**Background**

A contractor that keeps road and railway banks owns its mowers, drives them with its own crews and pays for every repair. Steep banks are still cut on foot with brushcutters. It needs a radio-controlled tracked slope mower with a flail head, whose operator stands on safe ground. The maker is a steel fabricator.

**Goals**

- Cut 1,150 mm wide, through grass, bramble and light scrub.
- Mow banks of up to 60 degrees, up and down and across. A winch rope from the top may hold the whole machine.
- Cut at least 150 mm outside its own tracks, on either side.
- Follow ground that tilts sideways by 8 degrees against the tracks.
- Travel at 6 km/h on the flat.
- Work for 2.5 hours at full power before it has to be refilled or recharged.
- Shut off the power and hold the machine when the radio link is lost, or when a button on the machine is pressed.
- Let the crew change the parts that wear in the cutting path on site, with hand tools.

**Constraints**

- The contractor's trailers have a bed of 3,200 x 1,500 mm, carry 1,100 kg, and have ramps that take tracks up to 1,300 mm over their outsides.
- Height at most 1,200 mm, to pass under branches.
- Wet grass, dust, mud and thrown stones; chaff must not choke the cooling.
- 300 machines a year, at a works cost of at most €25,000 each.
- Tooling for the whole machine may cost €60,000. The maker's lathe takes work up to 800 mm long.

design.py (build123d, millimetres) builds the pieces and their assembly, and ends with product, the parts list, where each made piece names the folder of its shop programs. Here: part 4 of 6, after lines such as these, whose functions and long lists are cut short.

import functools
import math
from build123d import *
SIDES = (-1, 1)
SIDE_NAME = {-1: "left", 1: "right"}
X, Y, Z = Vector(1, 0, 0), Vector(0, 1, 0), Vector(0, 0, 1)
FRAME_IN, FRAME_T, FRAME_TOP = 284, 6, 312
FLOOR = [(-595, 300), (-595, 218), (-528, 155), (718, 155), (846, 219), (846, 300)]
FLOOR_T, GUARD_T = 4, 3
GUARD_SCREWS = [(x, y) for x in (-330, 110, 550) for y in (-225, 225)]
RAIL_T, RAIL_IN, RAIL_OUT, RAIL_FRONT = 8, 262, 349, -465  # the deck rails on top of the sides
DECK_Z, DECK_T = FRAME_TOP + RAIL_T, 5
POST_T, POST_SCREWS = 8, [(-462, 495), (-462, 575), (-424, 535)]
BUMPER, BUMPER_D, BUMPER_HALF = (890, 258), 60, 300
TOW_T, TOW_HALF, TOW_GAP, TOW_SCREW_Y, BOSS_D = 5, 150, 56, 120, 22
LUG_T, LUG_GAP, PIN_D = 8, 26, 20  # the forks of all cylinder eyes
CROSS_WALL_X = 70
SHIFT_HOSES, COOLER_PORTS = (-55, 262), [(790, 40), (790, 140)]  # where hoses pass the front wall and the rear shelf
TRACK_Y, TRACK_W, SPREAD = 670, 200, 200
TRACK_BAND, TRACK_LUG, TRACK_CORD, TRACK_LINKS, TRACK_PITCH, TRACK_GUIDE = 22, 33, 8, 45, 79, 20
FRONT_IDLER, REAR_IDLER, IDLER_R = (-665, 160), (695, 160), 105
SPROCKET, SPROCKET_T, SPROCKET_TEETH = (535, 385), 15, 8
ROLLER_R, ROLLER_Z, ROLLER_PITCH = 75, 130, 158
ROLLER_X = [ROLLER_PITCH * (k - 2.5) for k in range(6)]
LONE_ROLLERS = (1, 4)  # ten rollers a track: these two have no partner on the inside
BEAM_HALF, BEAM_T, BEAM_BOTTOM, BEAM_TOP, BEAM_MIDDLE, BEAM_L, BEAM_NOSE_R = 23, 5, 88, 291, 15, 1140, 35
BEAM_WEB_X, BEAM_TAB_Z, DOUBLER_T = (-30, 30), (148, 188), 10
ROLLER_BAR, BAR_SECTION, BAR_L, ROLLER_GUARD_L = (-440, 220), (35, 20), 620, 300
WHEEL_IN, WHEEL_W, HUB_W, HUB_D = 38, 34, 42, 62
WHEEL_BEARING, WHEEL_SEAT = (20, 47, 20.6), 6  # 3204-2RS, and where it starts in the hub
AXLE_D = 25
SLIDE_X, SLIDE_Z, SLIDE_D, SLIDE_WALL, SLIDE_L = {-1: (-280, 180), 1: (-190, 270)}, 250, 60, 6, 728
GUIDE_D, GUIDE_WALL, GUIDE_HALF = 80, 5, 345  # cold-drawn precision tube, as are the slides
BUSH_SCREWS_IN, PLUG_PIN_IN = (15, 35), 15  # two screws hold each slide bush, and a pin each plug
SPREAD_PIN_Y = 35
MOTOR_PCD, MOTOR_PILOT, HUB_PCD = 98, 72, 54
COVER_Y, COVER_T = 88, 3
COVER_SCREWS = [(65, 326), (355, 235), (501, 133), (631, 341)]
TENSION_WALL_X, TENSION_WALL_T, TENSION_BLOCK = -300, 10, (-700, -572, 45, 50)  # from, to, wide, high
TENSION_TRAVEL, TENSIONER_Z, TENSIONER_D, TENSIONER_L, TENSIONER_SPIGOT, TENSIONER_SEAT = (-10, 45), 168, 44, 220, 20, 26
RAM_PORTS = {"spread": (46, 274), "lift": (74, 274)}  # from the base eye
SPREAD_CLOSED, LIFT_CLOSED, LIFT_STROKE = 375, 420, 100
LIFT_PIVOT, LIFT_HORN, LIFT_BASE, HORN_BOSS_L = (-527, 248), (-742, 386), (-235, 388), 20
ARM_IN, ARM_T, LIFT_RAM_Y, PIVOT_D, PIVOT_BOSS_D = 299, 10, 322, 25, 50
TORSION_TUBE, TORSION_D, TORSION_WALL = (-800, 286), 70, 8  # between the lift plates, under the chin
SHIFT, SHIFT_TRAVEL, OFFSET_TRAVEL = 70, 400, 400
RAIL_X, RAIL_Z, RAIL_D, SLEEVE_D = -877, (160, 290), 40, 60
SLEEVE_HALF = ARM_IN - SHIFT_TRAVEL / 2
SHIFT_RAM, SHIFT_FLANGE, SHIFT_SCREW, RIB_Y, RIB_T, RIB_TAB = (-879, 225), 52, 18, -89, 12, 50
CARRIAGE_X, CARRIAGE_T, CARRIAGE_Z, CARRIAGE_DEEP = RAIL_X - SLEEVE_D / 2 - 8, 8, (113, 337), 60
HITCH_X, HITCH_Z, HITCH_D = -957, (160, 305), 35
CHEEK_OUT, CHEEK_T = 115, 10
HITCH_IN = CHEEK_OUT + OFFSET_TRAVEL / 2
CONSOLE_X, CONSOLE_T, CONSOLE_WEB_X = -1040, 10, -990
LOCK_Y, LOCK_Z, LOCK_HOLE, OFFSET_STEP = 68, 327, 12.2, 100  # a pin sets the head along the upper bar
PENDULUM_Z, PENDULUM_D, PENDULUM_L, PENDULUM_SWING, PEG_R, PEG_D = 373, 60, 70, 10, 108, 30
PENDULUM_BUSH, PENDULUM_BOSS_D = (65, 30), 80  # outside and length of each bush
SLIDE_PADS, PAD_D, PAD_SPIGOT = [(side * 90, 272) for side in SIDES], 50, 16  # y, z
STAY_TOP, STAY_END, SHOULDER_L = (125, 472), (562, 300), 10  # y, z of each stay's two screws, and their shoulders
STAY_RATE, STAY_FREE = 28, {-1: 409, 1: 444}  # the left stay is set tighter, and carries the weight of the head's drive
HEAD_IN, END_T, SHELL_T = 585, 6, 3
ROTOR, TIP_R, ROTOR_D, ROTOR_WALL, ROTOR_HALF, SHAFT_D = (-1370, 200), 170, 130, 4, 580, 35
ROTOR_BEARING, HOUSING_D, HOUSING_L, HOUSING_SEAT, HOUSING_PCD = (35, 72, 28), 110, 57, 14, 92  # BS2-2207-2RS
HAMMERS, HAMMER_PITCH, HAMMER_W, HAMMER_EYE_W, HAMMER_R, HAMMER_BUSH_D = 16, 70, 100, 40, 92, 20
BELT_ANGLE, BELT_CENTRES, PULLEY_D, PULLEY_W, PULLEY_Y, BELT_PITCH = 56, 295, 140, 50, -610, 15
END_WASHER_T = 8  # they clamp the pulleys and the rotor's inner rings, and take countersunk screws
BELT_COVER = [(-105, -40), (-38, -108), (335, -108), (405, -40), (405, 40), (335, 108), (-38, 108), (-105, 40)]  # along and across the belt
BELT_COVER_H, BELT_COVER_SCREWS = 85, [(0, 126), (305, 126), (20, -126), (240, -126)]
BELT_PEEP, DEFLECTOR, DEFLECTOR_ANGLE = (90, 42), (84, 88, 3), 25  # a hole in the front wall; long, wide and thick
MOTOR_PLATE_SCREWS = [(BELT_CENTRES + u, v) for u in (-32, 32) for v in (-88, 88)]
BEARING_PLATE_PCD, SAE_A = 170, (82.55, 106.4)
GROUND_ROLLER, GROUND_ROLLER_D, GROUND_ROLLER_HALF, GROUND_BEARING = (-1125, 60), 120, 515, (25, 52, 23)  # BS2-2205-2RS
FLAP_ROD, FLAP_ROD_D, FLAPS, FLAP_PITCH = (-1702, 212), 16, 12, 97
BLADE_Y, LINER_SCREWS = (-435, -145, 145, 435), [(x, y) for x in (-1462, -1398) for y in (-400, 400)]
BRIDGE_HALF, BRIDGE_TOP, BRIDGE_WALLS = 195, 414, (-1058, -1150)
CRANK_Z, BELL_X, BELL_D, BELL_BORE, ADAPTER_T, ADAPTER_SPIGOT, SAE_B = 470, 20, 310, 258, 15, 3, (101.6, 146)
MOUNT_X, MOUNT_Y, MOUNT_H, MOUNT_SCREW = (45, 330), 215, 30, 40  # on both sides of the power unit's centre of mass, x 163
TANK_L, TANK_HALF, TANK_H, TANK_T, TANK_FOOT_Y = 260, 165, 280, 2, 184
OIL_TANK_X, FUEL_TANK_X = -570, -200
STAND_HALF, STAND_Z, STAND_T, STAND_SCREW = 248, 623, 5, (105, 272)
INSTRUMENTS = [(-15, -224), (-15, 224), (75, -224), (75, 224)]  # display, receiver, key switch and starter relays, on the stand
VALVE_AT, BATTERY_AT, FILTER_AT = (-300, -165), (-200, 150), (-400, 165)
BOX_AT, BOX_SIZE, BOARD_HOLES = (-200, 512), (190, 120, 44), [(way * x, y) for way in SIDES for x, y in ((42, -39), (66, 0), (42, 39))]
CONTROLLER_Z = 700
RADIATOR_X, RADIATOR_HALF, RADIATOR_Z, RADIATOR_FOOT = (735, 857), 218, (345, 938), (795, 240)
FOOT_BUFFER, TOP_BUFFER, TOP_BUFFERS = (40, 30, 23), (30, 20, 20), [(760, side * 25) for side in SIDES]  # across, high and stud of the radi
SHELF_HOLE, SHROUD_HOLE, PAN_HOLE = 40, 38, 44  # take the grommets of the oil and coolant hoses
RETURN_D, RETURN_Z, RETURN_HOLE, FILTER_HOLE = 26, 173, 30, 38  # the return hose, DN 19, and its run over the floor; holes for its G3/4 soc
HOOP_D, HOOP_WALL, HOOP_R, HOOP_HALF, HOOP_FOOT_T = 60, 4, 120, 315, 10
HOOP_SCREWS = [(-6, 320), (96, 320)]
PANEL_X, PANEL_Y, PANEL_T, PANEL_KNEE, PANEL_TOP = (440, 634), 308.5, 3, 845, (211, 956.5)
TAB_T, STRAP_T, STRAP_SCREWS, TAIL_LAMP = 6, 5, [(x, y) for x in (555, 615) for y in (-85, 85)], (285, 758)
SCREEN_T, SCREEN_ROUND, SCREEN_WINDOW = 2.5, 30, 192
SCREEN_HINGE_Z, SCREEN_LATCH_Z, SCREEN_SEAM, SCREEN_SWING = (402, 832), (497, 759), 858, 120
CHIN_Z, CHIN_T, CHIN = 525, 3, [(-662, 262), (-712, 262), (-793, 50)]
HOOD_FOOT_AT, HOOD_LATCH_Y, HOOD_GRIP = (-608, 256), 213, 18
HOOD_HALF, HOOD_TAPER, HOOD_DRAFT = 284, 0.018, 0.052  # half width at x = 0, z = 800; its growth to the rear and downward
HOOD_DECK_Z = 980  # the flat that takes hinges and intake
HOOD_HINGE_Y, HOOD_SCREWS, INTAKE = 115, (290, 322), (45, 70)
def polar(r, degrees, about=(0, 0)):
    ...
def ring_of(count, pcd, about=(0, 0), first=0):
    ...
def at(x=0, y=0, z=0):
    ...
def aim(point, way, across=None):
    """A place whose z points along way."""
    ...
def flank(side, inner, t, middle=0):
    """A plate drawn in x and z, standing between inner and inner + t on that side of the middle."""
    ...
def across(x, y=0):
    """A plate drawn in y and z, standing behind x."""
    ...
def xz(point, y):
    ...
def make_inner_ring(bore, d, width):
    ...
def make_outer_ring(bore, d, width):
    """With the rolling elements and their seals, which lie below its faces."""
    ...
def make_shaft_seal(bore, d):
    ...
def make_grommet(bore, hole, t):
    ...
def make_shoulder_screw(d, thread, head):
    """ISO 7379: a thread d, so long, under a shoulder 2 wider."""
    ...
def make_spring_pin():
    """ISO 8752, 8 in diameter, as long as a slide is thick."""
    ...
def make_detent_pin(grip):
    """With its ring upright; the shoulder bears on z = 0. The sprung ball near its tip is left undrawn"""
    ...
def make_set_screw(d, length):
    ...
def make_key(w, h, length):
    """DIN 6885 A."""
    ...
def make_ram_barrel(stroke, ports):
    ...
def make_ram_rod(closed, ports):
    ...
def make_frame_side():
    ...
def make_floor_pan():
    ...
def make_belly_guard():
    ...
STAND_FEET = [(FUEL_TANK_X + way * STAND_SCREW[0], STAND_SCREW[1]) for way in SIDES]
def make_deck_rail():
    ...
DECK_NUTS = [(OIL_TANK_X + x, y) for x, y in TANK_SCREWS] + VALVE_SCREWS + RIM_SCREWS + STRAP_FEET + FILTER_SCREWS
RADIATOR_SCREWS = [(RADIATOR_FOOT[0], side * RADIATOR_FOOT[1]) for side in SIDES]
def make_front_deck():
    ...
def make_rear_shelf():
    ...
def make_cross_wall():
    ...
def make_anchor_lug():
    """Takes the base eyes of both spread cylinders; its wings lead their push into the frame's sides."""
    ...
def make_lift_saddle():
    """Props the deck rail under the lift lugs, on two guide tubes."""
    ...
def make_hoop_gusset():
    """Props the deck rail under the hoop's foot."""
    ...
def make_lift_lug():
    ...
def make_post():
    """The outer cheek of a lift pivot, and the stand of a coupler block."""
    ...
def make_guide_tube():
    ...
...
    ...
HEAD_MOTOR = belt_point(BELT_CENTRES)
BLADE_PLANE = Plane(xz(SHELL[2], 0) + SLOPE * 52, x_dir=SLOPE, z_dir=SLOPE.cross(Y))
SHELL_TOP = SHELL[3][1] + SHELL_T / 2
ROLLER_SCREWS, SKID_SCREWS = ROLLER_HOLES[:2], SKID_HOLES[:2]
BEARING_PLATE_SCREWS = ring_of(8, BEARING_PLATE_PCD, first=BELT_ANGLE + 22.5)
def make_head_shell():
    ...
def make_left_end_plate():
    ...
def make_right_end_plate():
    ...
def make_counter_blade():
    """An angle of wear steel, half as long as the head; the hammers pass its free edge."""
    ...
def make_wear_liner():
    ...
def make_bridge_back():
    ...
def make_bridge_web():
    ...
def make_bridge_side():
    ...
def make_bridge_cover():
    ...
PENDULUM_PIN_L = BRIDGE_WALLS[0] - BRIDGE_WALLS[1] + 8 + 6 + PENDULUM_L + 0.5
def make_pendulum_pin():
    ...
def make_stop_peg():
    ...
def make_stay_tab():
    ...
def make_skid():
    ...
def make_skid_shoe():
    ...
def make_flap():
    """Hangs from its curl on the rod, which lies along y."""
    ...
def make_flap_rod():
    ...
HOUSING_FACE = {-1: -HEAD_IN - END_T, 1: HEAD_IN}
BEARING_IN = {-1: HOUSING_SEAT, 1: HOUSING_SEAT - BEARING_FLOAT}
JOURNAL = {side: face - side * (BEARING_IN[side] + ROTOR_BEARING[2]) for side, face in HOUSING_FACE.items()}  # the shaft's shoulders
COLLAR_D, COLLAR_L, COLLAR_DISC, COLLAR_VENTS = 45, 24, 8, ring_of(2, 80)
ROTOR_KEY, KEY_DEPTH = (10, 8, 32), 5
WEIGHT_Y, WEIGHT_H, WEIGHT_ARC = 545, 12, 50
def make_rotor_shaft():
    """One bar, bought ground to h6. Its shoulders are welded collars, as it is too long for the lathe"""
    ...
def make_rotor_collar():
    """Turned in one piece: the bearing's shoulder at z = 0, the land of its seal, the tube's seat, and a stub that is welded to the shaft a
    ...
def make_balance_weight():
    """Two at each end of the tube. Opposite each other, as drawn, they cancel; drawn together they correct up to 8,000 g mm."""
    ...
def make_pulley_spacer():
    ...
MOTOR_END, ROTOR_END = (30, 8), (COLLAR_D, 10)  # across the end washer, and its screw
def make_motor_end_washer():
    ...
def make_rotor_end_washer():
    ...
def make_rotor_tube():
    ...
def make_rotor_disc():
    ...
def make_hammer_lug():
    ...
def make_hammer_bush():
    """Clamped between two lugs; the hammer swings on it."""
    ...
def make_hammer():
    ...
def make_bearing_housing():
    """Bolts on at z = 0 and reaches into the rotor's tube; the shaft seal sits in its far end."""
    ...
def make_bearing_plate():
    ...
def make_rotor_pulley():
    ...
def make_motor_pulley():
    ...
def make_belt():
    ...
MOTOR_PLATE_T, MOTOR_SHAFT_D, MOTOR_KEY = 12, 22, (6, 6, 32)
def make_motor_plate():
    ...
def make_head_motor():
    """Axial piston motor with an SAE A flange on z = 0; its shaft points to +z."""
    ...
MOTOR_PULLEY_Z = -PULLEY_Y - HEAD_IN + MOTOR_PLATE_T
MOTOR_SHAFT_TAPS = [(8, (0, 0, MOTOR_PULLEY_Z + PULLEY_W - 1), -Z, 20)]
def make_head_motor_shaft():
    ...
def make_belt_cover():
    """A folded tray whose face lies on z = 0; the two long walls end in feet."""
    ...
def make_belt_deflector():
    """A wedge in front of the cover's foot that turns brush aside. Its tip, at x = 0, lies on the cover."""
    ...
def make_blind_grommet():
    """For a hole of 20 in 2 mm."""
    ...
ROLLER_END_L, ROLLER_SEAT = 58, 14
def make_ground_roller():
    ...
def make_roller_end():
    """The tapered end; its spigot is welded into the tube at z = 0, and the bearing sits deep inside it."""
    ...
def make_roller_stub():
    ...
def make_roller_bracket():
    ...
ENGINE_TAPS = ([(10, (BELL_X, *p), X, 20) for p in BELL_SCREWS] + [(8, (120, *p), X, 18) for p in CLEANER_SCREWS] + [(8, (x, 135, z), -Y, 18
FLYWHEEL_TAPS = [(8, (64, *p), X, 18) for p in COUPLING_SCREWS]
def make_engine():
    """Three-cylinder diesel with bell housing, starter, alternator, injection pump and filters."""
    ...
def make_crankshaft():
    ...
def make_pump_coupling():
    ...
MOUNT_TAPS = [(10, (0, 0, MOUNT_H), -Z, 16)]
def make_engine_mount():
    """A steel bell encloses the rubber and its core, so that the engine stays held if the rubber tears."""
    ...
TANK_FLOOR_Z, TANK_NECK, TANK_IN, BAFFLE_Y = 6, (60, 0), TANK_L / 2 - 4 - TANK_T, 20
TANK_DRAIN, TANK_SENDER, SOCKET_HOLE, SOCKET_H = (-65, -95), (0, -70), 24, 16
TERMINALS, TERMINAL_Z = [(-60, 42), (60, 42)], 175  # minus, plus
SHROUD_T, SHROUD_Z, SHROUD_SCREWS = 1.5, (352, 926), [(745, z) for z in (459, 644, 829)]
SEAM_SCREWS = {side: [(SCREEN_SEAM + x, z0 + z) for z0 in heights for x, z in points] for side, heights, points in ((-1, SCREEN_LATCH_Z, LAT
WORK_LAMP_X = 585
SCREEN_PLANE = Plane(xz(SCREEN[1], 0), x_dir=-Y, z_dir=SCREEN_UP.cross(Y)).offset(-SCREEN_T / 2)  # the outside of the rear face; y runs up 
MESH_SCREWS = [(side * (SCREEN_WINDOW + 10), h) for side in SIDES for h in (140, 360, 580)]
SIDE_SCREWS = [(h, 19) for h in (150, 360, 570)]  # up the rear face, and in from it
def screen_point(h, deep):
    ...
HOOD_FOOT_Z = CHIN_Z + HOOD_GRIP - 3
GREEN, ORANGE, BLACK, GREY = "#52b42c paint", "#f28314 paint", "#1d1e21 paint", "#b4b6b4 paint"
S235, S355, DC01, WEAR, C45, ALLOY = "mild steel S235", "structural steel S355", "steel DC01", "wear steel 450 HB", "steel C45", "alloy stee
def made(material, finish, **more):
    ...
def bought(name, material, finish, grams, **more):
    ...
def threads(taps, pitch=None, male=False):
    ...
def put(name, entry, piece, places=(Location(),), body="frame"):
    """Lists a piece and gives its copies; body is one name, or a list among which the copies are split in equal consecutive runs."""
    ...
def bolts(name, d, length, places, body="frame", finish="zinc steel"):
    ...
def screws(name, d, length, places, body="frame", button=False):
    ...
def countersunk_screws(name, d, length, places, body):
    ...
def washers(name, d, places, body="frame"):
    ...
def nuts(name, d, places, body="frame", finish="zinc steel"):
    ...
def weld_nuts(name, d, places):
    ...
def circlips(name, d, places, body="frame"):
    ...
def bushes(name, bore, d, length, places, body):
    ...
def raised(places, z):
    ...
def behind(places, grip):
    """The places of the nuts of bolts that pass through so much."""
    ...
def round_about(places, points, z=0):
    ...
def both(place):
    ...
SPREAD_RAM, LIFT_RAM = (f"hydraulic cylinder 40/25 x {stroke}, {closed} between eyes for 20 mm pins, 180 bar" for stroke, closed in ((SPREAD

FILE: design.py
LIFT_RANGE = [lift_angle(LIFT_CLOSED + LIFT_STROKE), lift_angle(LIFT_CLOSED)]
FLIP = Rot(180, 0, 0)

if __name__ == "__main__":
    # frame and tracks
    TRACKS = both(lambda side: f"{SIDE_NAME[side]} track")
    SPROCKETS = both(lambda side: f"{SIDE_NAME[side]} sprocket")
    on_track = lambda side, point, out=0, way=1: aim(xz(point, side * (TRACK_Y + way * out)), Y * side * way)
    track_planes = both(lambda side: flank(side, TRACK_Y, 0))
    facing = lambda way, points: [aim(p, way) for p in points]
    flat_pair = lambda z, t: [at(z=z + t) * FLIP, at(z=z)]
    slides = [(side, (x, SLIDE_Z)) for side in SIDES for x in SLIDE_X[side]]
    beam_out = BEAM_HALF + BEAM_T
    fork_z = (SLIDE_Z - LUG_GAP / 2 - LUG_T, SLIDE_Z + LUG_GAP / 2)
    rod_pin_y = SPREAD_PIN_Y + SPREAD_CLOSED + SPREAD
    spread_rams = both(lambda side: aim((0, side * SPREAD_PIN_Y, SLIDE_Z), -X, Y * side))
    spread_pins = [at(0, side * y, fork_z[1] + LUG_T) for side in SIDES for y in (SPREAD_PIN_Y, rod_pin_y)]
    SPREAD_PINS = ["frame", TRACKS[0], "frame", TRACKS[1]]
    tow = at(BUMPER[0] + BUMPER_D / 2, 0, BUMPER[1])
    tow_pin = [tow * at(38, 0, TOW_GAP / 2 + TOW_T)]
    pin_groove = lambda pins, grip: raised(pins, -grip - 1.6)
    paired = [(x, ROLLER_Z) for k, x in enumerate(ROLLER_X) if k not in LONE_ROLLERS]
    lone = [(ROLLER_X[k], ROLLER_Z) for k in LONE_ROLLERS]
    rollers = [on_track(side, p, WHEEL_IN, way) for side in SIDES for way, row in ((1, sorted(paired + lone)), (-1, paired)) for p in row]
    idlers = [on_track(side, p, WHEEL_IN, way) for side in SIDES for way in (1, -1) for p in (FRONT_IDLER, REAR_IDLER)]
    ROLLERS = [f"{SIDE_NAME[side]} roller {k + 1}" for side in SIDES for k in range(len(rollers) // 2)]
    IDLERS = [f"{SIDE_NAME[side]} idler {k + 1}" for side in SIDES for k in range(len(idlers) // 2)]
    wheels, WHEELS = rollers + idlers, ROLLERS + IDLERS
    WHEEL_TRACKS = [name.split()[0] + " track" for name in WHEELS]
    wheel_clips = raised(wheels, WHEEL_SEAT + WHEEL_BEARING[2])
    tensioners = both(lambda side: aim((TENSION_WALL_X, side * TRACK_Y, TENSIONER_Z), -X, Y * side))
    over_rollers = lambda up: both(lambda side: at(ROLLER_BAR[0], side * (TRACK_Y + beam_out + BAR_SECTION[0] / 2), ROLLER_BAR[1] + up))
    plugs = [on_track(side, p, SLIDE_L - beam_out, -1) for side, p in slides]
    guard_screws = facing(-Z, [(*p, FLOOR[2][1] - FLOOR_T / 2 - GUARD_T) for p in GUARD_SCREWS])
    tow_screws = [tow * aim((0, side * TOW_SCREW_Y, 0), X) for side in SIDES]
    track_motors = both(lambda side: on_track(side, SPROCKET))
    hubs = both(lambda side: on_track(side, SPROCKET) * Rot(0, 0, -side * SPROCKET_PHASE))
    cover_screws = [on_track(side, p, COVER_Y + COVER_T) for side in SIDES for p in COVER_SCREWS]
    WHEEL_BEARING_NAME = "double-row ball bearing 3204-2RS C3, 20 x 47 x 20.6"
    TRACK_MOTOR = "orbital wheel motor 250 cm3 with spring-applied brake and flanged hub, 735 Nm, 200 rpm"

    # lift, carriage and console
    ram_way = xz(LIFT_HORN, 0) - xz(LIFT_BASE, 0)
    lift_rams = both(lambda side: aim(xz(LIFT_BASE, side * LIFT_RAM_Y), ram_way.normalized().cross(-Y), ram_way.normalized()))
    LIFT_BARRELS, LIFT_RODS = both(lambda side: f"{SIDE_NAME[side]} lift barrel"), both(lambda side: f"{SIDE_NAME[side]} lift rod")
    sideways = lambda point, y, middle=0: both(lambda side: aim(xz(point, middle + side * y), Y * side))
    base_pins, horn_pins = sideways(LIFT_BASE, LIFT_RAM_Y + LUG_GAP / 2 + LUG_T), sideways(LIFT_HORN, LIFT_RAM_Y + LUG_GAP / 2)
    bosses, pivot_pins = sideways(LIFT_PIVOT, FRAME_IN + FRAME_T + 0.5), sideways(LIFT_PIVOT, RAIL_OUT + POST_T)
    rails = lambda y: [aim((RAIL_X, y, z), Y) for z in RAIL_Z]
    shift_face = aim(xz(SHIFT_RAM, SHIFT + RIB_Y + RIB_T), Y)
    SHIFT_CYLINDER = "hydraulic cylinder 40/25 x 400, front flange, tapped rod end, 180 bar"
    offset_pin = at(HITCH_X, SHIFT + LOCK_Y, LOCK_Z + CHEEK_T)
    pendulum = lambda x: aim((x, SHIFT, PENDULUM_Z), X)
    boss_x, pin_end = BRIDGE_WALLS[0] + 14, BRIDGE_WALLS[1] + PENDULUM_PIN_L
    stay_eye = lambda side, p: Vector(CONSOLE_X + CONSOLE_T + SHOULDER_L / 2, SHIFT + side * p[0], p[1])
    stay_place = lambda side: [aim(stay_eye(side, STAY_TOP), X, stay_eye(side, STAY_END) - stay_eye(side, STAY_TOP))]
    stay = lambda side: bought(f"extension spring 40 x 7 in a rubber sleeve, with chain and adjusting eye bolt, free length {STAY_FREE[side]}, {STAY_RATE} N/mm", "spring steel", "black rubber", 1200)
    STAYS = ["Drive side stay", "Stay"]

    # flail head
    head, end_out = at(0, SHIFT), HEAD_IN + END_T
    on_ends = lambda points, y, sides=SIDES: [aim(xz(p, SHIFT + side * y), Y * side) for side in sides for p in points]
    blade = head * Location(BLADE_PLANE)
    rotor = aim(xz(ROTOR, SHIFT), Y)
    hammer_seats = [rotor * Rot(0, 0, 180 * (k % 2) + 45 * (k // 2) - 90) * at(z=(k - (HAMMERS - 1) / 2) * HAMMER_PITCH) for k in range(HAMMERS)]
    hammer_eyes = round_about(hammer_seats, [(HAMMER_R, 0)])
    weights = [seat * Rot(0, 0, 90 * way) * at(z=side * (WEIGHT_Y + 5 - (HAMMERS - 1) / 2 * HAMMER_PITCH) - 5) for side, seat in zip(SIDES, hammer_seats[::HAMMERS - 1]) for way in SIDES]
    HAMMER_NAMES, FLAP_NAMES = [f"hammer {k + 1}" for k in range(HAMMERS)], [f"flap {k + 1}" for k in range(FLAPS)]
    lug_in = HAMMER_EYE_W / 2 + 0.5
    hammer_bolts = [place * (FLIP if k >= HAMMERS / 2 else Location()) for k, place in enumerate(hammer_eyes)]
    housings = both(lambda side: aim(xz(ROTOR, SHIFT + HOUSING_FACE[side]), Y * -side))
    along_belts = xz(polar(1, BELT_ANGLE), 0)
    motor = aim(xz(HEAD_MOTOR, SHIFT - HEAD_IN + MOTOR_PLATE_T), -Y, along_belts)
    rotor_pulley, motor_pulley = aim(xz(ROTOR, SHIFT + PULLEY_Y), -Y), motor * at(z=MOTOR_PULLEY_Z)
    shaft_ends = [rotor_pulley * at(z=PULLEY_W), rotor * at(z=JOURNAL[1] + ROTOR_BEARING[2])]
    keyway = lambda pulley, r: [pulley * Location(Plane((r, 0, PULLEY_W / 2), x_dir=Z, z_dir=X))]
    motor_screws = round_about([motor * FLIP], ring_of(2, SAE_A[1], first=90), 14)
    slot_screws = on_ends([belt_point(*p) for p in MOTOR_PLATE_SCREWS], end_out, [-1])
    belt_cover_screws = on_ends([belt_point(*p) for p in BELT_COVER_SCREWS], end_out + 2, [-1])
    belt_cover = aim(xz(ROTOR, SHIFT - end_out - BELT_COVER_H), Y, along_belts)
    facet = [Vector(*p, 5) for p in BELT_COVER[:2]]  # the cover's lowest wall at the front

    deflector = belt_cover * aim(sum(facet, Vector()) / 2, Z.cross(facet[1] - facet[0]).normalized(), Z) * Rot(0, DEFLECTOR_ANGLE, 0) * at(z=-DEFLECTOR[2])
    skid_screws, roller_screws, flap_rod_screws = on_ends(SKID_SCREWS, end_out + END_T), on_ends(ROLLER_SCREWS, end_out), on_ends([FLAP_ROD], end_out)
    skid_ends = list(zip(raised(skid_screws, 2), behind(skid_screws, 2 * END_T)))
    skid_bolts, skid_nuts = ([ends[(k + turn) % 2] for k, ends in enumerate(skid_ends)] for turn in (1, 0))  # the rear bolts have their heads inside, clear of the hammers
    blade_nuts = round_about([blade], [(0, y) for y in BLADE_Y], SHELL_T / 2) + round_about([head], LINER_SCREWS, SHELL_TOP)
    rotor_bearings = [place * at(z=BEARING_IN[side]) for place, side in zip(housings, SIDES)]
    roller_ends = on_ends([GROUND_ROLLER], GROUND_ROLLER_HALF)
    flaps = [at(FLAP_ROD[0], SHIFT + (k - (FLAPS - 1) / 2) * FLAP_PITCH, FLAP_ROD[1]) for k in range(FLAPS)]
    ROTOR_BEARING_NAME, GROUND_BEARING_NAME = "sealed spherical roller bearing BS2-2207-2RS, 35 x 72 x 28", "sealed spherical roller bearing BS2-2205-2RS, 25 x 52 x 23"
    HEAD_MOTOR_NAME = "axial piston motor 16 cm3, SAE A, with pilot-opened brake valve at its outlet, ahead of its anti-cavitation valve, 250 bar, 3600 rpm"

    # engine bay and bodywork
    crank = at(z=CRANK_Z)
    on_crank = lambda x, points: facing(-X, [(x, y, CRANK_Z + z) for y, z in points])
    mounts = [at(x, side * MOUNT_Y, DECK_Z) for x in MOUNT_X for side in SIDES]
    tanks = [at(OIL_TANK_X, 0, FRAME_TOP), at(FUEL_TANK_X, 0, STAND_Z)]
    tank_ports = lambda k, points: [tanks[k] * aim((TANK_IN + TANK_T, *p), X) for p in points]
    drains, senders = [place * FLIP for place in round_about(tanks, [TANK_DRAIN], TANK_FLOOR_Z)], round_about(tanks, [TANK_SENDER], TANK_H)
    stand_screws = [at(x, side * y, DECK_Z + STAND_T) for side in SIDES for x, y in STAND_FEET]
    on_deck = lambda points, z: [at(*p, FRAME_TOP + z) for p in points]
    box = aim((BOX_AT[0], -STAND_HALF - STAND_T, BOX_AT[1]), -Y, X)
    controller = aim((FUEL_TANK_X - TANK_L / 2 - STAND_T, 0, CONTROLLER_Z), -X, Y)
    display, receiver, key_switch, starter_relays = (at(FUEL_TANK_X + x, y, STAND_Z) for x, y in INSTRUMENTS)
    minus, plus = (at(*BATTERY_AT, FRAME_TOP) * at(*p, TERMINAL_Z) * Rot(0, 0, 90) for p in TERMINALS)
    hoop_screws = [at(x, side * y, DECK_Z + HOOP_FOOT_T) for side in SIDES for x, y in HOOP_SCREWS]
    strap_screws = [at(*p, PANEL_TOP[1] + PANEL_T / 2 + STRAP_T) for p in STRAP_SCREWS]
    work_lamp = at(WORK_LAMP_X, 0, PANEL_TOP[1] + PANEL_T / 2 + STRAP_T)
    top_mounts = [at(*p, RADIATOR_Z[1]) for p in TOP_BUFFERS]
    rubber_mount = lambda d, high, stud, grams: bought(
        f"rubber buffer mount {d} x {high} M8, stud {stud} mm and tapped hole", "rubber on steel plates", "black rubber", grams, threads=threads([(8, (0, 0, 0), -Z, stud)], male=True) + threads([(8, (0, 0, high), -Z, 9)]))
    on_sides = lambda points, y, sides=SIDES: [aim(xz(p, side * y), Y * side) for side in sides for p in points]
    tail_lamps = both(lambda side: aim((PANEL_X[1] + 2 * PANEL_T, side * TAIL_LAMP[0], TAIL_LAMP[1]), X))
    hose_clips = on_sides(SHROUD_SCREWS, RADIATOR_HALF + SHROUD_T, [1])
    hood_screws = [at(x, side * HOOD_HINGE_Y, HOOD_DECK_Z + 3) for side in SIDES for x in HOOD_SCREWS]
    tail_screws = round_about(tail_lamps, [(0, -45), (0, 45)], 5)
    mesh_studs = round_about([Location(SCREEN_PLANE)], MESH_SCREWS)
    screen_screws = on_sides([screen_point(*p) for p in SIDE_SCREWS], RADIATOR_HALF + SCREEN_T)
    screen_hinges, screen_latches = (on_sides([(SCREEN_SEAM, z) for z in heights], RADIATOR_HALF, [side]) for side, heights in ((1, SCREEN_HINGE_Z), (-1, SCREEN_LATCH_Z)))
    seam_screws, door_screws = ([place for side in SIDES for place in on_sides([p for p in SEAM_SCREWS[side] if (p[0] - SCREEN_SEAM) * way > 0], RADIATOR_HALF + 6, [side])] for way in SIDES)
    hood_latches = both(lambda side: at(HOOD_FOOT_AT[0], side * HOOD_LATCH_Y, CHIN_Z) * Rot(0, 0, 90 * side))
    HOOD_LATCHES, SCREEN_LATCHES = both(lambda side: f"{SIDE_NAME[side]} hood latch"), ["lower screen latch", "upper screen latch"]
    HOOD_LATCH, DRAW_LATCH, HINGE = "quarter-turn latch M22 x 1.5 with wing knob, grip 18", "rubber draw latch with T-grip, on its foot", "stop hinge 60 x 58, opens 120 degrees, four holes for M5"
    hood_feet = both(lambda side: at(HOOD_FOOT_AT[0], side * HOOD_FOOT_AT[1], HOOD_FOOT_Z) * Rot(0, 0, 90 - side * 90 + side * math.degrees(HOOD_TAPER)))
    ENGINE = "three-cylinder diesel engine 20 kW, 85 Nm, 3000 rpm, with 12 V starter, glow plugs, fuel solenoid, 40 A alternator and sensors"
    PUMPS = "pump stack SAE B: 3 variable piston pumps 16 cm3 with charge pump, relief, flushing and 3/2 brake valves, 250 bar, 12 V control, and gear pump 4 cm3"
    FAN, BOX = "brushless fan motor 12 V 240 W, reversing, with 380 impeller, finger guard and fused lead", "enclosure IP67 190 x 120 x 44 with 9 cable glands"

    assembly = Compound(children=[
        *put("Frame side", made(S355, BLACK), make_frame_side(), both(lambda side: flank(side, FRAME_IN, FRAME_T))),  # Frame side
        *put("Floor pan", made(S355, BLACK), make_floor_pan()),  # Floor pan
        *weld_nuts("Floor nut", 8, behind(guard_screws, GUARD_T + FLOOR_T)),  # Floor nut
        *put("Pan grommet", bought("rubber grommet, bore 32, for a hole of 44 in 4 mm", "rubber", "black rubber", 9), make_grommet(32, PAN_HOLE, FLOOR_T), facing(-X, [(FLOOR[0][0] + FLOOR_T / 2, *SHIFT_HOSES)])),  # Pan grommet
        *put("Cross wall", made(S355, BLACK), make_cross_wall(), [across(CROSS_WALL_X)]),  # Cross wall
        *put("Anchor lug", made(S355, BLACK), make_anchor_lug(), [at(z=z) for z in fork_z]),  # Anchor lug
        *put("Guide tube", made(S355, BLACK), make_guide_tube(), [aim(xz(p, 0), Y * side, -Z) for side, p in slides]),  # Guide tube
        *put("Lift saddle", made(S355, BLACK), make_lift_saddle(), both(lambda side: flank(side, LIFT_RAM_Y - LUG_T / 2, LUG_T))),  # Lift saddle
        *put("Hoop gusset", made(S355, BLACK), make_hoop_gusset(), both(lambda side: aim((CROSS_WALL_X + LUG_T * (side < 0), 0, 0), X * side, Y * side))),  # Hoop gusset
        *put("Bumper", made(S355, BLACK), make_bumper(), [aim(xz(BUMPER, 0), Y)]),  # Bumper
        *put("Tow boss", made(S235, BLACK, folder="cover_spacer"), make_cover_spacer(), raised(tow_screws, -BUMPER_D)),  # Tow boss
        *put("Front deck", made(S355, BLACK), make_front_deck(), [at(z=FRAME_TOP - DECK_T)]),  # Front deck
        *weld_nuts("Deck nut", 8, behind(on_deck(DECK_NUTS, 0), DECK_T)),  # Deck nut
        *put("Rear shelf", made(S355, BLACK), make_rear_shelf(), [at(z=FRAME_TOP - DECK_T)]),  # Rear shelf
        *weld_nuts("Shelf nut", 8, behind(on_deck(RADIATOR_SCREWS, 0), DECK_T)),  # Shelf nut
        *put("Shelf grommet", bought("rubber grommet, bore 27, for a hole of 40 in 5 mm", "rubber", "black rubber", 9), make_grommet(RETURN_D + 1, SHELF_HOLE, DECK_T), on_deck(COOLER_PORTS, -DECK_T)),  # Shelf grommet
        *put("Deck rail", made(S355, BLACK), make_deck_rail(), flat_pair(FRAME_TOP, RAIL_T)),  # Deck rail
        *put("Lift lug", made(S355, BLACK), make_lift_lug(), [flank(side, LIFT_RAM_Y + y, LUG_T) for side in SIDES for y in (-LUG_GAP / 2 - LUG_T, LUG_GAP / 2)]),  # Lift lug
        *put("Post", made(S355, BLACK), make_post(), both(lambda side: flank(side, RAIL_OUT, POST_T))),  # Post
        *put("Belly guard", made(S355, BLACK), make_belly_guard(), [at(z=FLOOR[2][1] - FLOOR_T / 2 - GUARD_T)]),  # Belly guard
        *bolts("Guard bolt", 8, 16, guard_screws),  # Guard bolt
        *put("Tow channel", made(S235, "zinc steel"), make_tow_channel(), [tow]),  # Tow channel
        *bolts("Tow bolt", 10, 20, raised(tow_screws, TOW_T)),  # Tow bolt
        *put("Tow pin", made(C45, "zinc steel"), make_tow_pin(), tow_pin),  # Tow pin
        *circlips("Tow pin circlip", 20, pin_groove(tow_pin, TOW_GAP + 2 * TOW_T)),  # Tow pin circlip
        *put("Slide bush", made("acetal (POM)", "black plastic"), make_slide_bush(), [aim(xz(p, side * GUIDE_HALF), Y * side, -Z) for side, p in slides]),  # Slide bush
        *screws("Bush screw", 8, 8, facing(-Z, [(x, side * (GUIDE_HALF - y), z - GUIDE_D / 2) for side, (x, z) in slides for y in BUSH_SCREWS_IN])),  # Bush screw
        *put("Bumper plug", bought("ribbed tube plug for 60 x 5", "TPE", "black plastic", 22), make_bumper_plug(), sideways(BUMPER, BUMPER_HALF)),  # Bumper plug
        *put("Spread barrel", bought(SPREAD_RAM, "steel", BLACK, 2580), make_ram_barrel(SPREAD, RAM_PORTS["spread"]), spread_rams),  # Spread barrel
        *put("Spread rod", bought(SPREAD_RAM, "steel, hard chromed", "chrome", 1660), make_ram_rod(SPREAD_CLOSED, RAM_PORTS["spread"]), [place * at(SPREAD) for place in spread_rams], TRACKS),  # Spread rod
        *put("Cylinder pin", made(C45, "zinc steel"), make_cylinder_pin(), spread_pins + base_pins, SPREAD_PINS + ["frame"] * 2),  # Cylinder pin
        *circlips("Cylinder pin circlip", 20, pin_groove(spread_pins + base_pins, LUG_GAP + 2 * LUG_T), SPREAD_PINS + ["frame"] * 2),  # Cylinder pin circlip

        *put("Left inner plate", made(WEAR, BLACK), make_left_inner_plate(), [flank(1, BEAM_HALF, BEAM_T, -TRACK_Y)], TRACKS[0]),  # Left inner plate
        *put("Left outer plate", made(WEAR, BLACK), make_left_outer_plate(), [flank(-1, BEAM_HALF, BEAM_T, -TRACK_Y)], TRACKS[0]),  # Left outer plate
        *put("Right inner plate", made(WEAR, BLACK), make_right_inner_plate(), [flank(-1, BEAM_HALF, BEAM_T, TRACK_Y)], TRACKS[1]),  # Right inner plate
        *put("Right outer plate", made(WEAR, BLACK), make_right_outer_plate(), [flank(1, BEAM_HALF, BEAM_T, TRACK_Y)], TRACKS[1]),  # Right outer plate
        *put("Beam floor", made(S355, BLACK), make_beam_floor(), both(lambda side: at(BEAM_MIDDLE, side * TRACK_Y, BEAM_BOTTOM)), TRACKS),  # Beam floor
        *put("Beam lid", made(S355, BLACK), make_beam_lid(), both(lambda side: at(0, side * TRACK_Y)), TRACKS),  # Beam lid
        *put("Beam web", made(S355, BLACK), make_beam_web(), [across(x - BEAM_T / 2, side * TRACK_Y) for side in SIDES for x in BEAM_WEB_X], TRACKS),  # Beam web
        *put("Motor doubler", made(S355, BLACK), make_motor_doubler(), both(lambda side: flank(-side, beam_out, DOUBLER_T, side * TRACK_Y)), TRACKS),  # Motor doubler
        *put("Guide skid", made(WEAR, BLACK), make_guide_skid(), [place * at(BEAM_MIDDLE, BEAM_BOTTOM, -6) for place in track_planes], TRACKS),  # Guide skid
        *put("Tension wall", made(S355, BLACK), make_tension_wall(), both(lambda side: across(TENSION_WALL_X, side * TRACK_Y)), TRACKS),  # Tension wall
        *put("Roller bar", made(S235, BLACK), make_roller_bar(), over_rollers(0), TRACKS),  # Roller bar
        *put("Roller guard", made(S235, BLACK), make_roller_guard(), over_rollers(BAR_SECTION[1]), TRACKS),  # Roller guard
        *put("Slide", made(S355, BLACK), make_slide(), [on_track(side, p, beam_out - SLIDE_L / 2) for side, p in slides], TRACKS),  # Slide
        *put("Slide cap", made(S355, BLACK), make_slide_cap(), [on_track(side, p, BEAM_HALF) for side, p in slides], TRACKS),  # Slide cap
        *put("Slide plug", made("acetal (POM)", "black plastic"), make_slide_plug(), plugs, TRACKS),  # Slide plug
        *put("Plug pin", bought("slotted spring pin ISO 8752 8 x 60, heavy duty, 42.76 kN", "spring steel", "oiled spring steel", 13), make_spring_pin(), [place * aim((SLIDE_D / 2, 0, -PLUG_PIN_IN), X) for place in plugs], TRACKS),  # Plug pin
        *put("Rod lug", made(S355, BLACK), make_rod_lug(), [at(0, side * rod_pin_y, z) * Rot(0, 0, 90 - side * 90) for side in SIDES for z in fork_z], TRACKS),  # Rod lug
        *put("Cover spacer", made(S235, BLACK), make_cover_spacer(), [on_track(side, p, beam_out) for side in SIDES for p in COVER_SCREWS], TRACKS),  # Cover spacer
        *put("Axle", made(S355, "bright steel"), make_axle(), [on_track(side, p) for side in SIDES for p in paired + [REAR_IDLER]], TRACKS),  # Axle
        *put("Stub axle", made(S355, "bright steel"), make_stub_axle(), [on_track(side, p) for side in SIDES for p in lone], TRACKS),  # Stub axle
        *put("Tension block", made(S355, "zinc steel"), make_tension_block(), both(lambda side: at(FRONT_IDLER[0], side * TRACK_Y, FRONT_IDLER[1])), TRACKS),  # Tension block
        *put("Idler axle", made(S355, "bright steel", folder="axle"), make_axle(), both(lambda side: on_track(side, FRONT_IDLER)), TRACKS),  # Idler axle
        *put("Tension lock", bought("brass-tipped set screw M8 x 12", "steel, 45H", "blackened steel", 3, threads=threads([(8, (0, 0, 0), -Z, 10)], male=True)), make_set_screw(8, 12), both(lambda side: aim((FRONT_IDLER[0] - AXLE_D / 2 - 12, side * TRACK_Y, FRONT_IDLER[1]), -X)), TRACKS),  # Tension lock
        *put("Track tensioner", bought("track tensioner: grease cylinder with 55 of adjustment, nitrogen recoil of 40 from 15 to 20 kN", "steel", BLACK, 2100, threads=threads(TENSIONER_TAPS, 1)), make_track_tensioner(), tensioners, TRACKS),  # Track tensioner
        *put("Grease valve", bought("fill and bleed valve for a track tensioner, M10 x 1, with nipple DIN 71412", "steel", "zinc steel", 65, threads=threads([(10, (0, 0, 0), -Z, 9)], 1, True)), make_grease_valve(), [place * aim(TENSIONER_TAPS[0][1], X) for place in tensioners], TRACKS),  # Grease valve
        *put("Track roller", made(C45, BLACK), make_track_roller(), rollers, ROLLERS),  # Track roller
        *put("Idler wheel", made(C45, BLACK), make_idler_wheel(), idlers, IDLERS),  # Idler wheel
        *put("Wheel outer ring", bought(WHEEL_BEARING_NAME, "bearing steel", "bright steel", 115), make_outer_ring(*WHEEL_BEARING), raised(wheels, WHEEL_SEAT), WHEELS),  # Wheel outer ring
        *put("Wheel inner ring", bought(WHEEL_BEARING_NAME, "bearing steel", "bright steel", 48), make_inner_ring(*WHEEL_BEARING), raised(wheels, WHEEL_SEAT), WHEEL_TRACKS),  # Wheel inner ring
        *circlips("Wheel circlip", 47, wheel_clips, WHEELS),  # Wheel circlip
        *circlips("Axle circlip", 20, wheel_clips, WHEEL_TRACKS),  # Axle circlip
        *put("Hub cap", bought("sealing cap 47 x 7, nbr on steel", "rubber", "black rubber", 14), make_hub_cap(), raised(wheels, HUB_W - 7), WHEELS),  # Hub cap
        *put("Track motor", bought(TRACK_MOTOR, "cast iron", BLACK, 11000, threads=threads(TRACK_MOTOR_TAPS)), make_track_motor(), track_motors, TRACKS),  # Track motor
        *put("Track hub", bought(TRACK_MOTOR, "steel", "bright steel", 1700, threads=threads(TRACK_HUB_TAPS)), make_track_hub(), hubs, SPROCKETS),  # Track hub
        *bolts("Track motor bolt", 10, 25, round_about(track_motors, ring_of(4, MOTOR_PCD, first=45), -BEAM_HALF), TRACKS),  # Track motor bolt
        *put("Sprocket", made(WEAR, BLACK), make_sprocket(), raised(hubs, -SPROCKET_T / 2), SPROCKETS),  # Sprocket
        *bolts("Sprocket bolt", 10, 30, round_about(hubs, ring_of(6, HUB_PCD), SPROCKET_T / 2), SPROCKETS),  # Sprocket bolt
        *put("Track", bought(f"rubber track {TRACK_W} x {TRACK_PITCH} x {TRACK_LINKS}, on steel cords and links", "rubber", "black rubber", 44000), make_track(), track_planes, TRACKS),  # Track
        *put("Track cover", made(S235, "#2b2d33 paint"), make_track_cover(), both(lambda side: flank(side, TRACK_Y + COVER_Y, COVER_T)), TRACKS),  # Track cover
        *washers("Cover washer", 10, cover_screws, TRACKS),  # Cover washer
        *bolts("Cover bolt", 10, 20, raised(cover_screws, 2), TRACKS),  # Cover bolt

        *put("Left lift plate", made(S355, GREY), make_left_lift_plate(), [flank(-1, ARM_IN, ARM_T)], "lift"),  # Left lift plate
        *put("Right lift plate", made(S355, GREY), make_right_lift_plate(), [flank(1, ARM_IN, ARM_T)], "lift"),  # Right lift plate
        *put("Torsion tube", made(S355, GREY), make_torsion_tube(), [aim(xz(TORSION_TUBE, 0), Y)], "lift"),  # Torsion tube
        *put("Horn boss", made(S355, GREY), make_horn_boss(), sideways(LIFT_HORN, ARM_IN - HORN_BOSS_L), "lift"),  # Horn boss
        *put("Horn pin", made(ALLOY, "zinc steel"), make_horn_pin(), horn_pins, "lift"),  # Horn pin
        *put("Linch pin", bought("linch pin DIN 11023 6 x 42 with sprung ring", "steel", "red paint", 22), make_linch_pin(), [aim((place * at(z=LINCH_Z)).position, Z, -place.z_axis.direction) for place in horn_pins], "lift"),  # Linch pin
        *put("Pivot boss", made(S355, GREY), make_pivot_boss(), bosses, "lift"),  # Pivot boss
        *bushes("Pivot bush", PIVOT_D, 28, 25, [place * at(z=z) for place in bosses for z in (1, PIVOT_BOSS_L - 26)], "lift"),  # Pivot bush
        *put("Pivot pin", made(C45, "zinc steel"), make_pivot_pin(), pivot_pins),  # Pivot pin
        *circlips("Pivot circlip", 25, pin_groove(pivot_pins, RAIL_OUT + POST_T - FRAME_IN)),  # Pivot circlip
        *put("Lift barrel", bought(LIFT_RAM, "steel", BLACK, 2700), make_ram_barrel(LIFT_STROKE, RAM_PORTS["lift"]), lift_rams, LIFT_BARRELS),  # Lift barrel
        *put("Lift rod", bought(LIFT_RAM, "steel, hard chromed", "chrome", 1830), make_ram_rod(LIFT_CLOSED, RAM_PORTS["lift"]), [place * at(ram_way.length - LIFT_CLOSED) for place in lift_rams], LIFT_RODS),  # Lift rod
        *put("Shift rail", made(ALLOY, "chrome"), make_shift_rail(), rails(0), "lift"),  # Shift rail
        *bolts("Rail bolt", 16, 35, on_sides([(RAIL_X, z) for z in RAIL_Z], ARM_IN + ARM_T), "lift"),  # Rail bolt
        *put("Shift rod", bought(SHIFT_CYLINDER, "steel, hard chromed", "chrome", 2100, threads=threads(SHIFT_ROD_TAPS)), make_shift_rod(), [aim(xz(SHIFT_RAM, -ARM_IN), Y)], "lift"),  # Shift rod
        *bolts("Shift rod bolt", 16, 35, on_sides([SHIFT_RAM], ARM_IN + ARM_T, [-1]), "lift"),  # Shift rod bolt
        *put("Shift barrel", bought(SHIFT_CYLINDER, "steel", BLACK, 3900, threads=threads(SHIFT_RAM_TAPS)), make_shift_barrel(), [shift_face], "carriage"),  # Shift barrel
        *screws("Shift barrel screw", 8, 25, facing(-Y, [xz(p, SHIFT + RIB_Y) for p in SHIFT_SCREWS]), "carriage"),  # Shift barrel screw
        *put("Carriage sleeve", made(S355, BLACK), make_carriage_sleeve(), rails(SHIFT), "carriage"),  # Carriage sleeve
        *bushes("Carriage bush", RAIL_D, 44, 40, raised([place for z in RAIL_Z for place in sideways((RAIL_X, z), SLEEVE_HALF, SHIFT)], -41), "carriage"),  # Carriage bush
        *put("Carriage plate", made(S355, BLACK), make_carriage_plate(), [across(CARRIAGE_X, SHIFT)], "carriage"),  # Carriage plate
        *put("Carriage flange", made(S355, BLACK), make_carriage_flange(), [at(0, SHIFT, z) for z in (CARRIAGE_Z[0] + 3, CARRIAGE_Z[1] - 3 - CARRIAGE_T)], "carriage"),  # Carriage flange
        *put("Carriage rib", made(S355, BLACK), make_carriage_rib(), [flank(1, RIB_Y, RIB_T, SHIFT)], "carriage"),  # Carriage rib
        *put("Hitch lug", made(S355, BLACK), make_hitch_lug(), both(lambda side: flank(side, HITCH_IN, LUG_T, SHIFT)), "carriage"),  # Hitch lug
        *put("Hitch bar", made(ALLOY, "zinc steel"), make_hitch_bar(), [aim((HITCH_X, SHIFT, z), Y) for z in HITCH_Z], "carriage"),  # Hitch bar
        *put("Hitch pin", bought("detent pin 12 x 40 with ring, stainless, 68 kN double shear", "stainless steel 304", "stainless steel", 60), make_detent_pin(40), [at(HITCH_X, SHIFT + side * HITCH_PIN_Y, z + HITCH_D / 2) for z in HITCH_Z for side in SIDES], "carriage"),  # Hitch pin
        *put("Console plate", made(S355, GREEN), make_console_plate(), [across(CONSOLE_X, SHIFT)], "console"),  # Console plate
        *put("Console cheek", made(S355, GREEN), make_console_cheek(), both(lambda side: flank(side, CHEEK_OUT - CHEEK_T, CHEEK_T, SHIFT)), "console"),  # Console cheek
        *put("Console web", made(S355, GREEN), make_console_web(), [across(CONSOLE_WEB_X, SHIFT)], "console"),  # Console web
        *put("Lock plate", made(S355, GREEN), make_lock_plate(), [at(0, SHIFT, LOCK_Z)], "console"),  # Lock plate
        *put("Offset pin", bought("detent pin 12 x 50 with ring, stainless, 68 kN double shear", "stainless steel 304", "stainless steel", 68), make_detent_pin(50), [offset_pin], "offset pin"),  # Offset pin
        *put("Pendulum boss", made(S355, GREEN), make_pendulum_boss(), [pendulum(boss_x)], "console"),  # Pendulum boss
        *bushes("Pendulum bush", PENDULUM_D, *PENDULUM_BUSH, [pendulum(boss_x + x) for x in (0.5, PENDULUM_L - PENDULUM_BUSH[1] - 0.5)], "console"),  # Pendulum bush
        *put("Slide pad", made("acetal (POM)", "black plastic"), make_slide_pad(), facing(-X, [(CONSOLE_X, SHIFT + y, z) for y, z in SLIDE_PADS]), "console"),  # Slide pad
        *put("Drive side stay", stay(-1), make_stay(), stay_place(-1), "console"),  # Drive side stay
        *put("Stay", stay(1), make_stay(), stay_place(1), "console"),  # Stay
        *put("Stay bolt", bought("shoulder screw ISO 7379 12 x 10, M10", "steel", "blackened steel", 34, threads=threads([(10, (0, 0, -SHOULDER_L), -Z, 16)], male=True)), make_shoulder_screw(10, 16, 9), facing(X, [stay_eye(side, p) + X * SHOULDER_L / 2 for p in (STAY_TOP, STAY_END) for side in SIDES]), ["console", "head"]),  # Stay bolt

        *put("Head shell", made(WEAR, GREEN), make_head_shell(), [head], "head"),  # Head shell
        *put("Left end plate", made(S355, GREEN), make_left_end_plate(), [flank(-1, HEAD_IN, END_T, SHIFT)], "head"),  # Left end plate
        *put("Right end plate", made(S355, GREEN), make_right_end_plate(), [flank(1, HEAD_IN, END_T, SHIFT)], "head"),  # Right end plate
        *put("Bridge back", made(S355, GREEN), make_bridge_back(), [across(BRIDGE_WALLS[0], SHIFT)], "head"),  # Bridge back
        *put("Bridge web", made(S355, GREEN), make_bridge_web(), [across(BRIDGE_WALLS[1], SHIFT)], "head"),  # Bridge web
        *put("Bridge side", made(S355, GREEN), make_bridge_side(), both(lambda side: flank(side, BRIDGE_HALF, 4, SHIFT)), "head"),  # Bridge side
        *put("Bridge cover", made(S235, GREEN), make_bridge_cover(), [head], "head"),  # Bridge cover
        *put("Pendulum pin", made(S355, "bright steel"), make_pendulum_pin(), [pendulum(BRIDGE_WALLS[1])], "head"),  # Pendulum pin
        *put("Stop peg", made(S355, GREEN), make_stop_peg(), [at(z=-PEG_R) * pendulum(BRIDGE_WALLS[0])], "head"),  # Stop peg
        *put("Thrust washer", made(S355, "zinc steel"), make_thrust_washer(), [pendulum(boss_x - 6)], "head"),  # Thrust washer

        *put("Pendulum washer", made(S355, "zinc steel"), make_pendulum_washer(), [pendulum(pin_end)], "head"),  # Pendulum washer
        *bolts("Pendulum bolt", 16, 35, [pendulum(pin_end + 10)], "head"),  # Pendulum bolt
        *put("Stay tab", made(S355, GREEN), make_stay_tab(), both(lambda side: aim((CONSOLE_X + CONSOLE_T * (side < 0), SHIFT + side * STAY_END[0], STAY_END[1]), X * side, Y * side)), "head"),  # Stay tab
        *put("Counter blade", made(WEAR, GREEN), make_counter_blade(), round_about([blade], [(0, 2 * y) for y in BLADE_Y[1:3]], -SHELL_T / 2), "head"),  # Counter blade
        *put("Wear liner", made(WEAR, GREEN), make_wear_liner(), [at(0, SHIFT, SHELL_TOP - SHELL_T - 4)], "head"),  # Wear liner
        *bolts("Blade bolt", 10, 20, behind(blade_nuts, SHELL_T + 4), "head", GREEN),  # Blade bolt
        *nuts("Blade nut", 10, blade_nuts, "head", GREEN),  # Blade nut
        *put("Skid", made(S355, ORANGE), make_skid(), both(lambda side: flank(side, end_out, END_T, SHIFT)), "head"),  # Skid
        *put("Skid shoe", made(WEAR, ORANGE), make_skid_shoe(), both(lambda side: at(0, SHIFT + side * (end_out + END_T / 2))), "head"),  # Skid shoe
        *put("Flap rod", made(S355, "zinc steel"), make_flap_rod(), [aim(xz(FLAP_ROD, SHIFT), Y)], "head"),  # Flap rod
        *put("Flap", made(S235, BLACK), make_flap(), flaps, FLAP_NAMES),  # Flap
        *washers("Skid washer", 10, skid_screws, "head"),  # Skid washer
        *bolts("Skid bolt", 10, 30, skid_bolts, "head"),  # Skid bolt
        *nuts("Skid nut", 10, skid_nuts, "head"),  # Skid nut
        *washers("Flap rod washer", 10, flap_rod_screws, "head"),  # Flap rod washer
        *bolts("Flap rod bolt", 10, 25, raised(flap_rod_screws, 2), "head"),  # Flap rod bolt

        *put("Rotor shaft", made(S355, "bright steel"), make_rotor_shaft(), [rotor], "rotor"),  # Rotor shaft
        *put("Rotor collar", made(S355, "bright steel"), make_rotor_collar(), raised(rotor_bearings, ROTOR_BEARING[2]), "rotor"),  # Rotor collar
        *put("Rotor tube", made(S355, BLACK), make_rotor_tube(), [rotor], "rotor"),  # Rotor tube
        *put("Rotor disc", made(S355, BLACK), make_rotor_disc(), [rotor * at(z=-4)], "rotor"),  # Rotor disc
        *put("Balance weight", made(S235, BLACK), make_balance_weight(), weights, "rotor"),  # Balance weight
        *put("Hammer lug", made(S355, BLACK), make_hammer_lug(), [place * at(z=z) for place in hammer_seats for z in (-lug_in - 8, lug_in)], "rotor"),  # Hammer lug
        *put("Hammer", made(ALLOY, "blackened steel"), make_hammer(), [place * Rot(90, 0, 0) for place in hammer_eyes], HAMMER_NAMES),  # Hammer
        *put("Hammer bush", made(C45, "blackened steel"), make_hammer_bush(), raised(hammer_eyes, -lug_in), "rotor"),  # Hammer bush
        *bolts("Hammer bolt", 14, 80, raised(hammer_bolts, lug_in + 8), "rotor"),  # Hammer bolt
        *nuts("Hammer nut", 14, behind(hammer_bolts, lug_in + 8), "rotor"),  # Hammer nut
        *put("Bearing housing", made(S355, "zinc steel"), make_bearing_housing(), housings, "head"),  # Bearing housing
        *put("Rotor seal", bought("rotary shaft seal 45 x 62 x 7, type A, nbr", "rubber", "black rubber", 22), make_shaft_seal(COLLAR_D, 62), raised(housings, HOUSING_L - 8), "head"),  # Rotor seal
        *put("Rotor outer ring", bought(ROTOR_BEARING_NAME, "bearing steel", "bright steel", 360), make_outer_ring(*ROTOR_BEARING), rotor_bearings, "head"),  # Rotor outer ring
        *put("Rotor inner ring", bought(ROTOR_BEARING_NAME, "bearing steel", "bright steel", 160), make_inner_ring(*ROTOR_BEARING), rotor_bearings, "rotor"),  # Rotor inner ring
        *circlips("Housing circlip", 72, raised(housings[:1], HOUSING_SEAT - 2.65), "head"),  # Housing circlip
        *put("Pulley spacer", made(S355, "zinc steel"), make_pulley_spacer(), [rotor * at(z=PULLEY_Y)], "rotor"),  # Pulley spacer
        *put("Bearing plate", made(S355, GREEN), make_bearing_plate(), on_ends([ROTOR], end_out, [-1]), "head"),  # Bearing plate
        *bolts("Housing bolt", 8, 20, round_about([place * FLIP for place in housings], ring_of(6, HOUSING_PCD), END_T), "head"),  # Housing bolt
        *bolts("Bearing plate bolt", 6, 12, round_about(on_ends([ROTOR], end_out + END_T, [-1]), BEARING_PLATE_SCREWS), "head"),  # Bearing plate bolt
        *put("Rotor key", bought("parallel key DIN6885 A 10 x 8 x 32, steel C45", C45, "bright steel", 19), make_key(*ROTOR_KEY), keyway(rotor_pulley, SHAFT_D / 2 - KEY_DEPTH), "rotor"),  # Rotor key
        *put("Rotor pulley", made("cast iron", "blackened steel"), make_rotor_pulley(), [rotor_pulley], "rotor"),  # Rotor pulley
        *put("Rotor end washer", made(S355, "zinc steel"), make_rotor_end_washer(), shaft_ends, "rotor"),  # Rotor end washer
        *countersunk_screws("Rotor end bolt", ROTOR_END[1], 25, raised(shaft_ends, END_WASHER_T), "rotor"),  # Rotor end bolt
        *put("Motor plate", made(S355, GREEN), make_motor_plate(), [motor], "head"),  # Motor plate
        *put("Head motor", bought(HEAD_MOTOR_NAME, "cast iron", "#8d9296 paint", 7500), make_head_motor(), [motor], "head"),  # Head motor
        *put("Head motor shaft", bought(HEAD_MOTOR_NAME, "steel", "bright steel", 900, threads=threads(MOTOR_SHAFT_TAPS)), make_head_motor_shaft(), [motor], "head motor"),  # Head motor shaft
        *screws("Motor screw", 10, 25, motor_screws, "head"),  # Motor screw
        *washers("Slot washer", 10, slot_screws, "head"),  # Slot washer
        *bolts("Slot bolt", 10, 20, raised(slot_screws, 2), "head"),  # Slot bolt
        *put("Motor key", bought("parallel key DIN6885 A 6 x 6 x 32, steel C45", C45, "bright steel", 9), make_key(*MOTOR_KEY), keyway(motor_pulley, MOTOR_SHAFT_D / 2 - 3.5), "head motor"),  # Motor key
        *put("Motor pulley", made("cast iron", "blackened steel"), make_motor_pulley(), [motor_pulley], "head motor"),  # Motor pulley
        *put("Motor end washer", made(S355, "zinc steel"), make_motor_end_washer(), raised([motor_pulley], PULLEY_W), "head motor"),  # Motor end washer
        *countersunk_screws("Motor end bolt", MOTOR_END[1], 25, raised([motor_pulley], PULLEY_W + END_WASHER_T), "head motor"),  # Motor end bolt
        *put("V-belt", bought("cogged V-belt AX, 13 x 8, inside length 1000", "rubber", "black rubber", 108), make_belt(), [aim(xz(ROTOR, SHIFT + PULLEY_Y - PULLEY_W / 2 + k * BELT_PITCH), Y, along_belts) for k in (1, 0, -1)], "head"),  # V-belt
        *put("Belt cover", made(DC01, ORANGE), make_belt_cover(), [belt_cover], "head"),  # Belt cover
        *put("Belt deflector", made(DC01, ORANGE), make_belt_deflector(), [deflector], "head"),  # Belt deflector
        *put("Cover plug", bought("blind rubber grommet for a hole of 20 in 2 mm", "rubber", "black rubber", 2), make_blind_grommet(), [belt_cover * aim((BELT_PEEP[0], -BELT_COVER[5][1], BELT_PEEP[1]), Y)], "head"),  # Cover plug
        *washers("Belt cover washer", 6, belt_cover_screws, "head"),  # Belt cover washer
        *bolts("Belt cover bolt", 6, 10, raised(belt_cover_screws, 1.6), "head"),  # Belt cover bolt
        *put("Ground roller", made(S355, GREEN), make_ground_roller(), [aim(xz(GROUND_ROLLER, SHIFT), Y)], "ground roller"),  # Ground roller
        *put("Roller end", made(S355, GREEN), make_roller_end(), roller_ends, "ground roller"),  # Roller end
        *put("Roller outer ring", bought(GROUND_BEARING_NAME, "bearing steel", "bright steel", 180), make_outer_ring(*GROUND_BEARING), raised(roller_ends, ROLLER_SEAT), "ground roller"),  # Roller outer ring
        *put("Roller inner ring", bought(GROUND_BEARING_NAME, "bearing steel", "bright steel", 80), make_inner_ring(*GROUND_BEARING), raised(roller_ends, ROLLER_SEAT), "head"),  # Roller inner ring
        *circlips("Roller circlip", 52, raised(roller_ends, ROLLER_SEAT + GROUND_BEARING[2]), "ground roller"),  # Roller circlip
        *put("Roller seal", bought("rotary shaft seal 32 x 52 x 7, type AS, nbr", "rubber", "black rubber", 19), make_shaft_seal(32, GROUND_BEARING[1]), raised(roller_ends, ROLLER_END_L - 9), "ground roller"),  # Roller seal
        *put("Roller stub", made(S355, "bright steel"), make_roller_stub(), roller_ends, "head"),  # Roller stub
        *put("Roller bracket", made(S355, GREEN), make_roller_bracket(), both(lambda side: flank(side, HEAD_IN - END_T, END_T, SHIFT)), "head"),  # Roller bracket
        *washers("Roller washer", 10, roller_screws, "head"),  # Roller washer
        *bolts("Roller bolt", 10, 30, raised(roller_screws, 2), "head"),  # Roller bolt
        *nuts("Roller nut", 10, behind(roller_screws, 2 * END_T), "head"),  # Roller nut

        *put("Engine mount", bought("fail-safe bell mount 56 x 30, M10, captive to 5 kN each way", "rubber in a steel bell", "zinc steel", 210, threads=threads(MOUNT_TAPS)), make_engine_mount(), mounts),  # Engine mount
        *bolts("Mount bolt", 8, 12, round_about(mounts, [(way * MOUNT_SCREW, 0) for way in SIDES], 3)),  # Mount bolt
        *washers("Engine washer", 10, raised(mounts, MOUNT_H + 10)),  # Engine washer
        *bolts("Engine bolt", 10, 25, raised(mounts, MOUNT_H + 12)),  # Engine bolt
        *put("Engine", bought(ENGINE, "cast iron and aluminium", "#2a2c30 paint", 84000, threads=threads(ENGINE_TAPS)), make_engine(), [crank]),  # Engine
        *put("Crankshaft", bought(ENGINE, "steel", "blackened steel", 21000, threads=threads(FLYWHEEL_TAPS)), make_crankshaft(), [crank], "crankshaft"),  # Crankshaft
        *put("Pump coupling", bought("flexible flywheel coupling, 240 Nm, spline SAE B", "steel and polyamide", "black plastic", 1500), make_pump_coupling(), [crank], "crankshaft"),  # Pump coupling
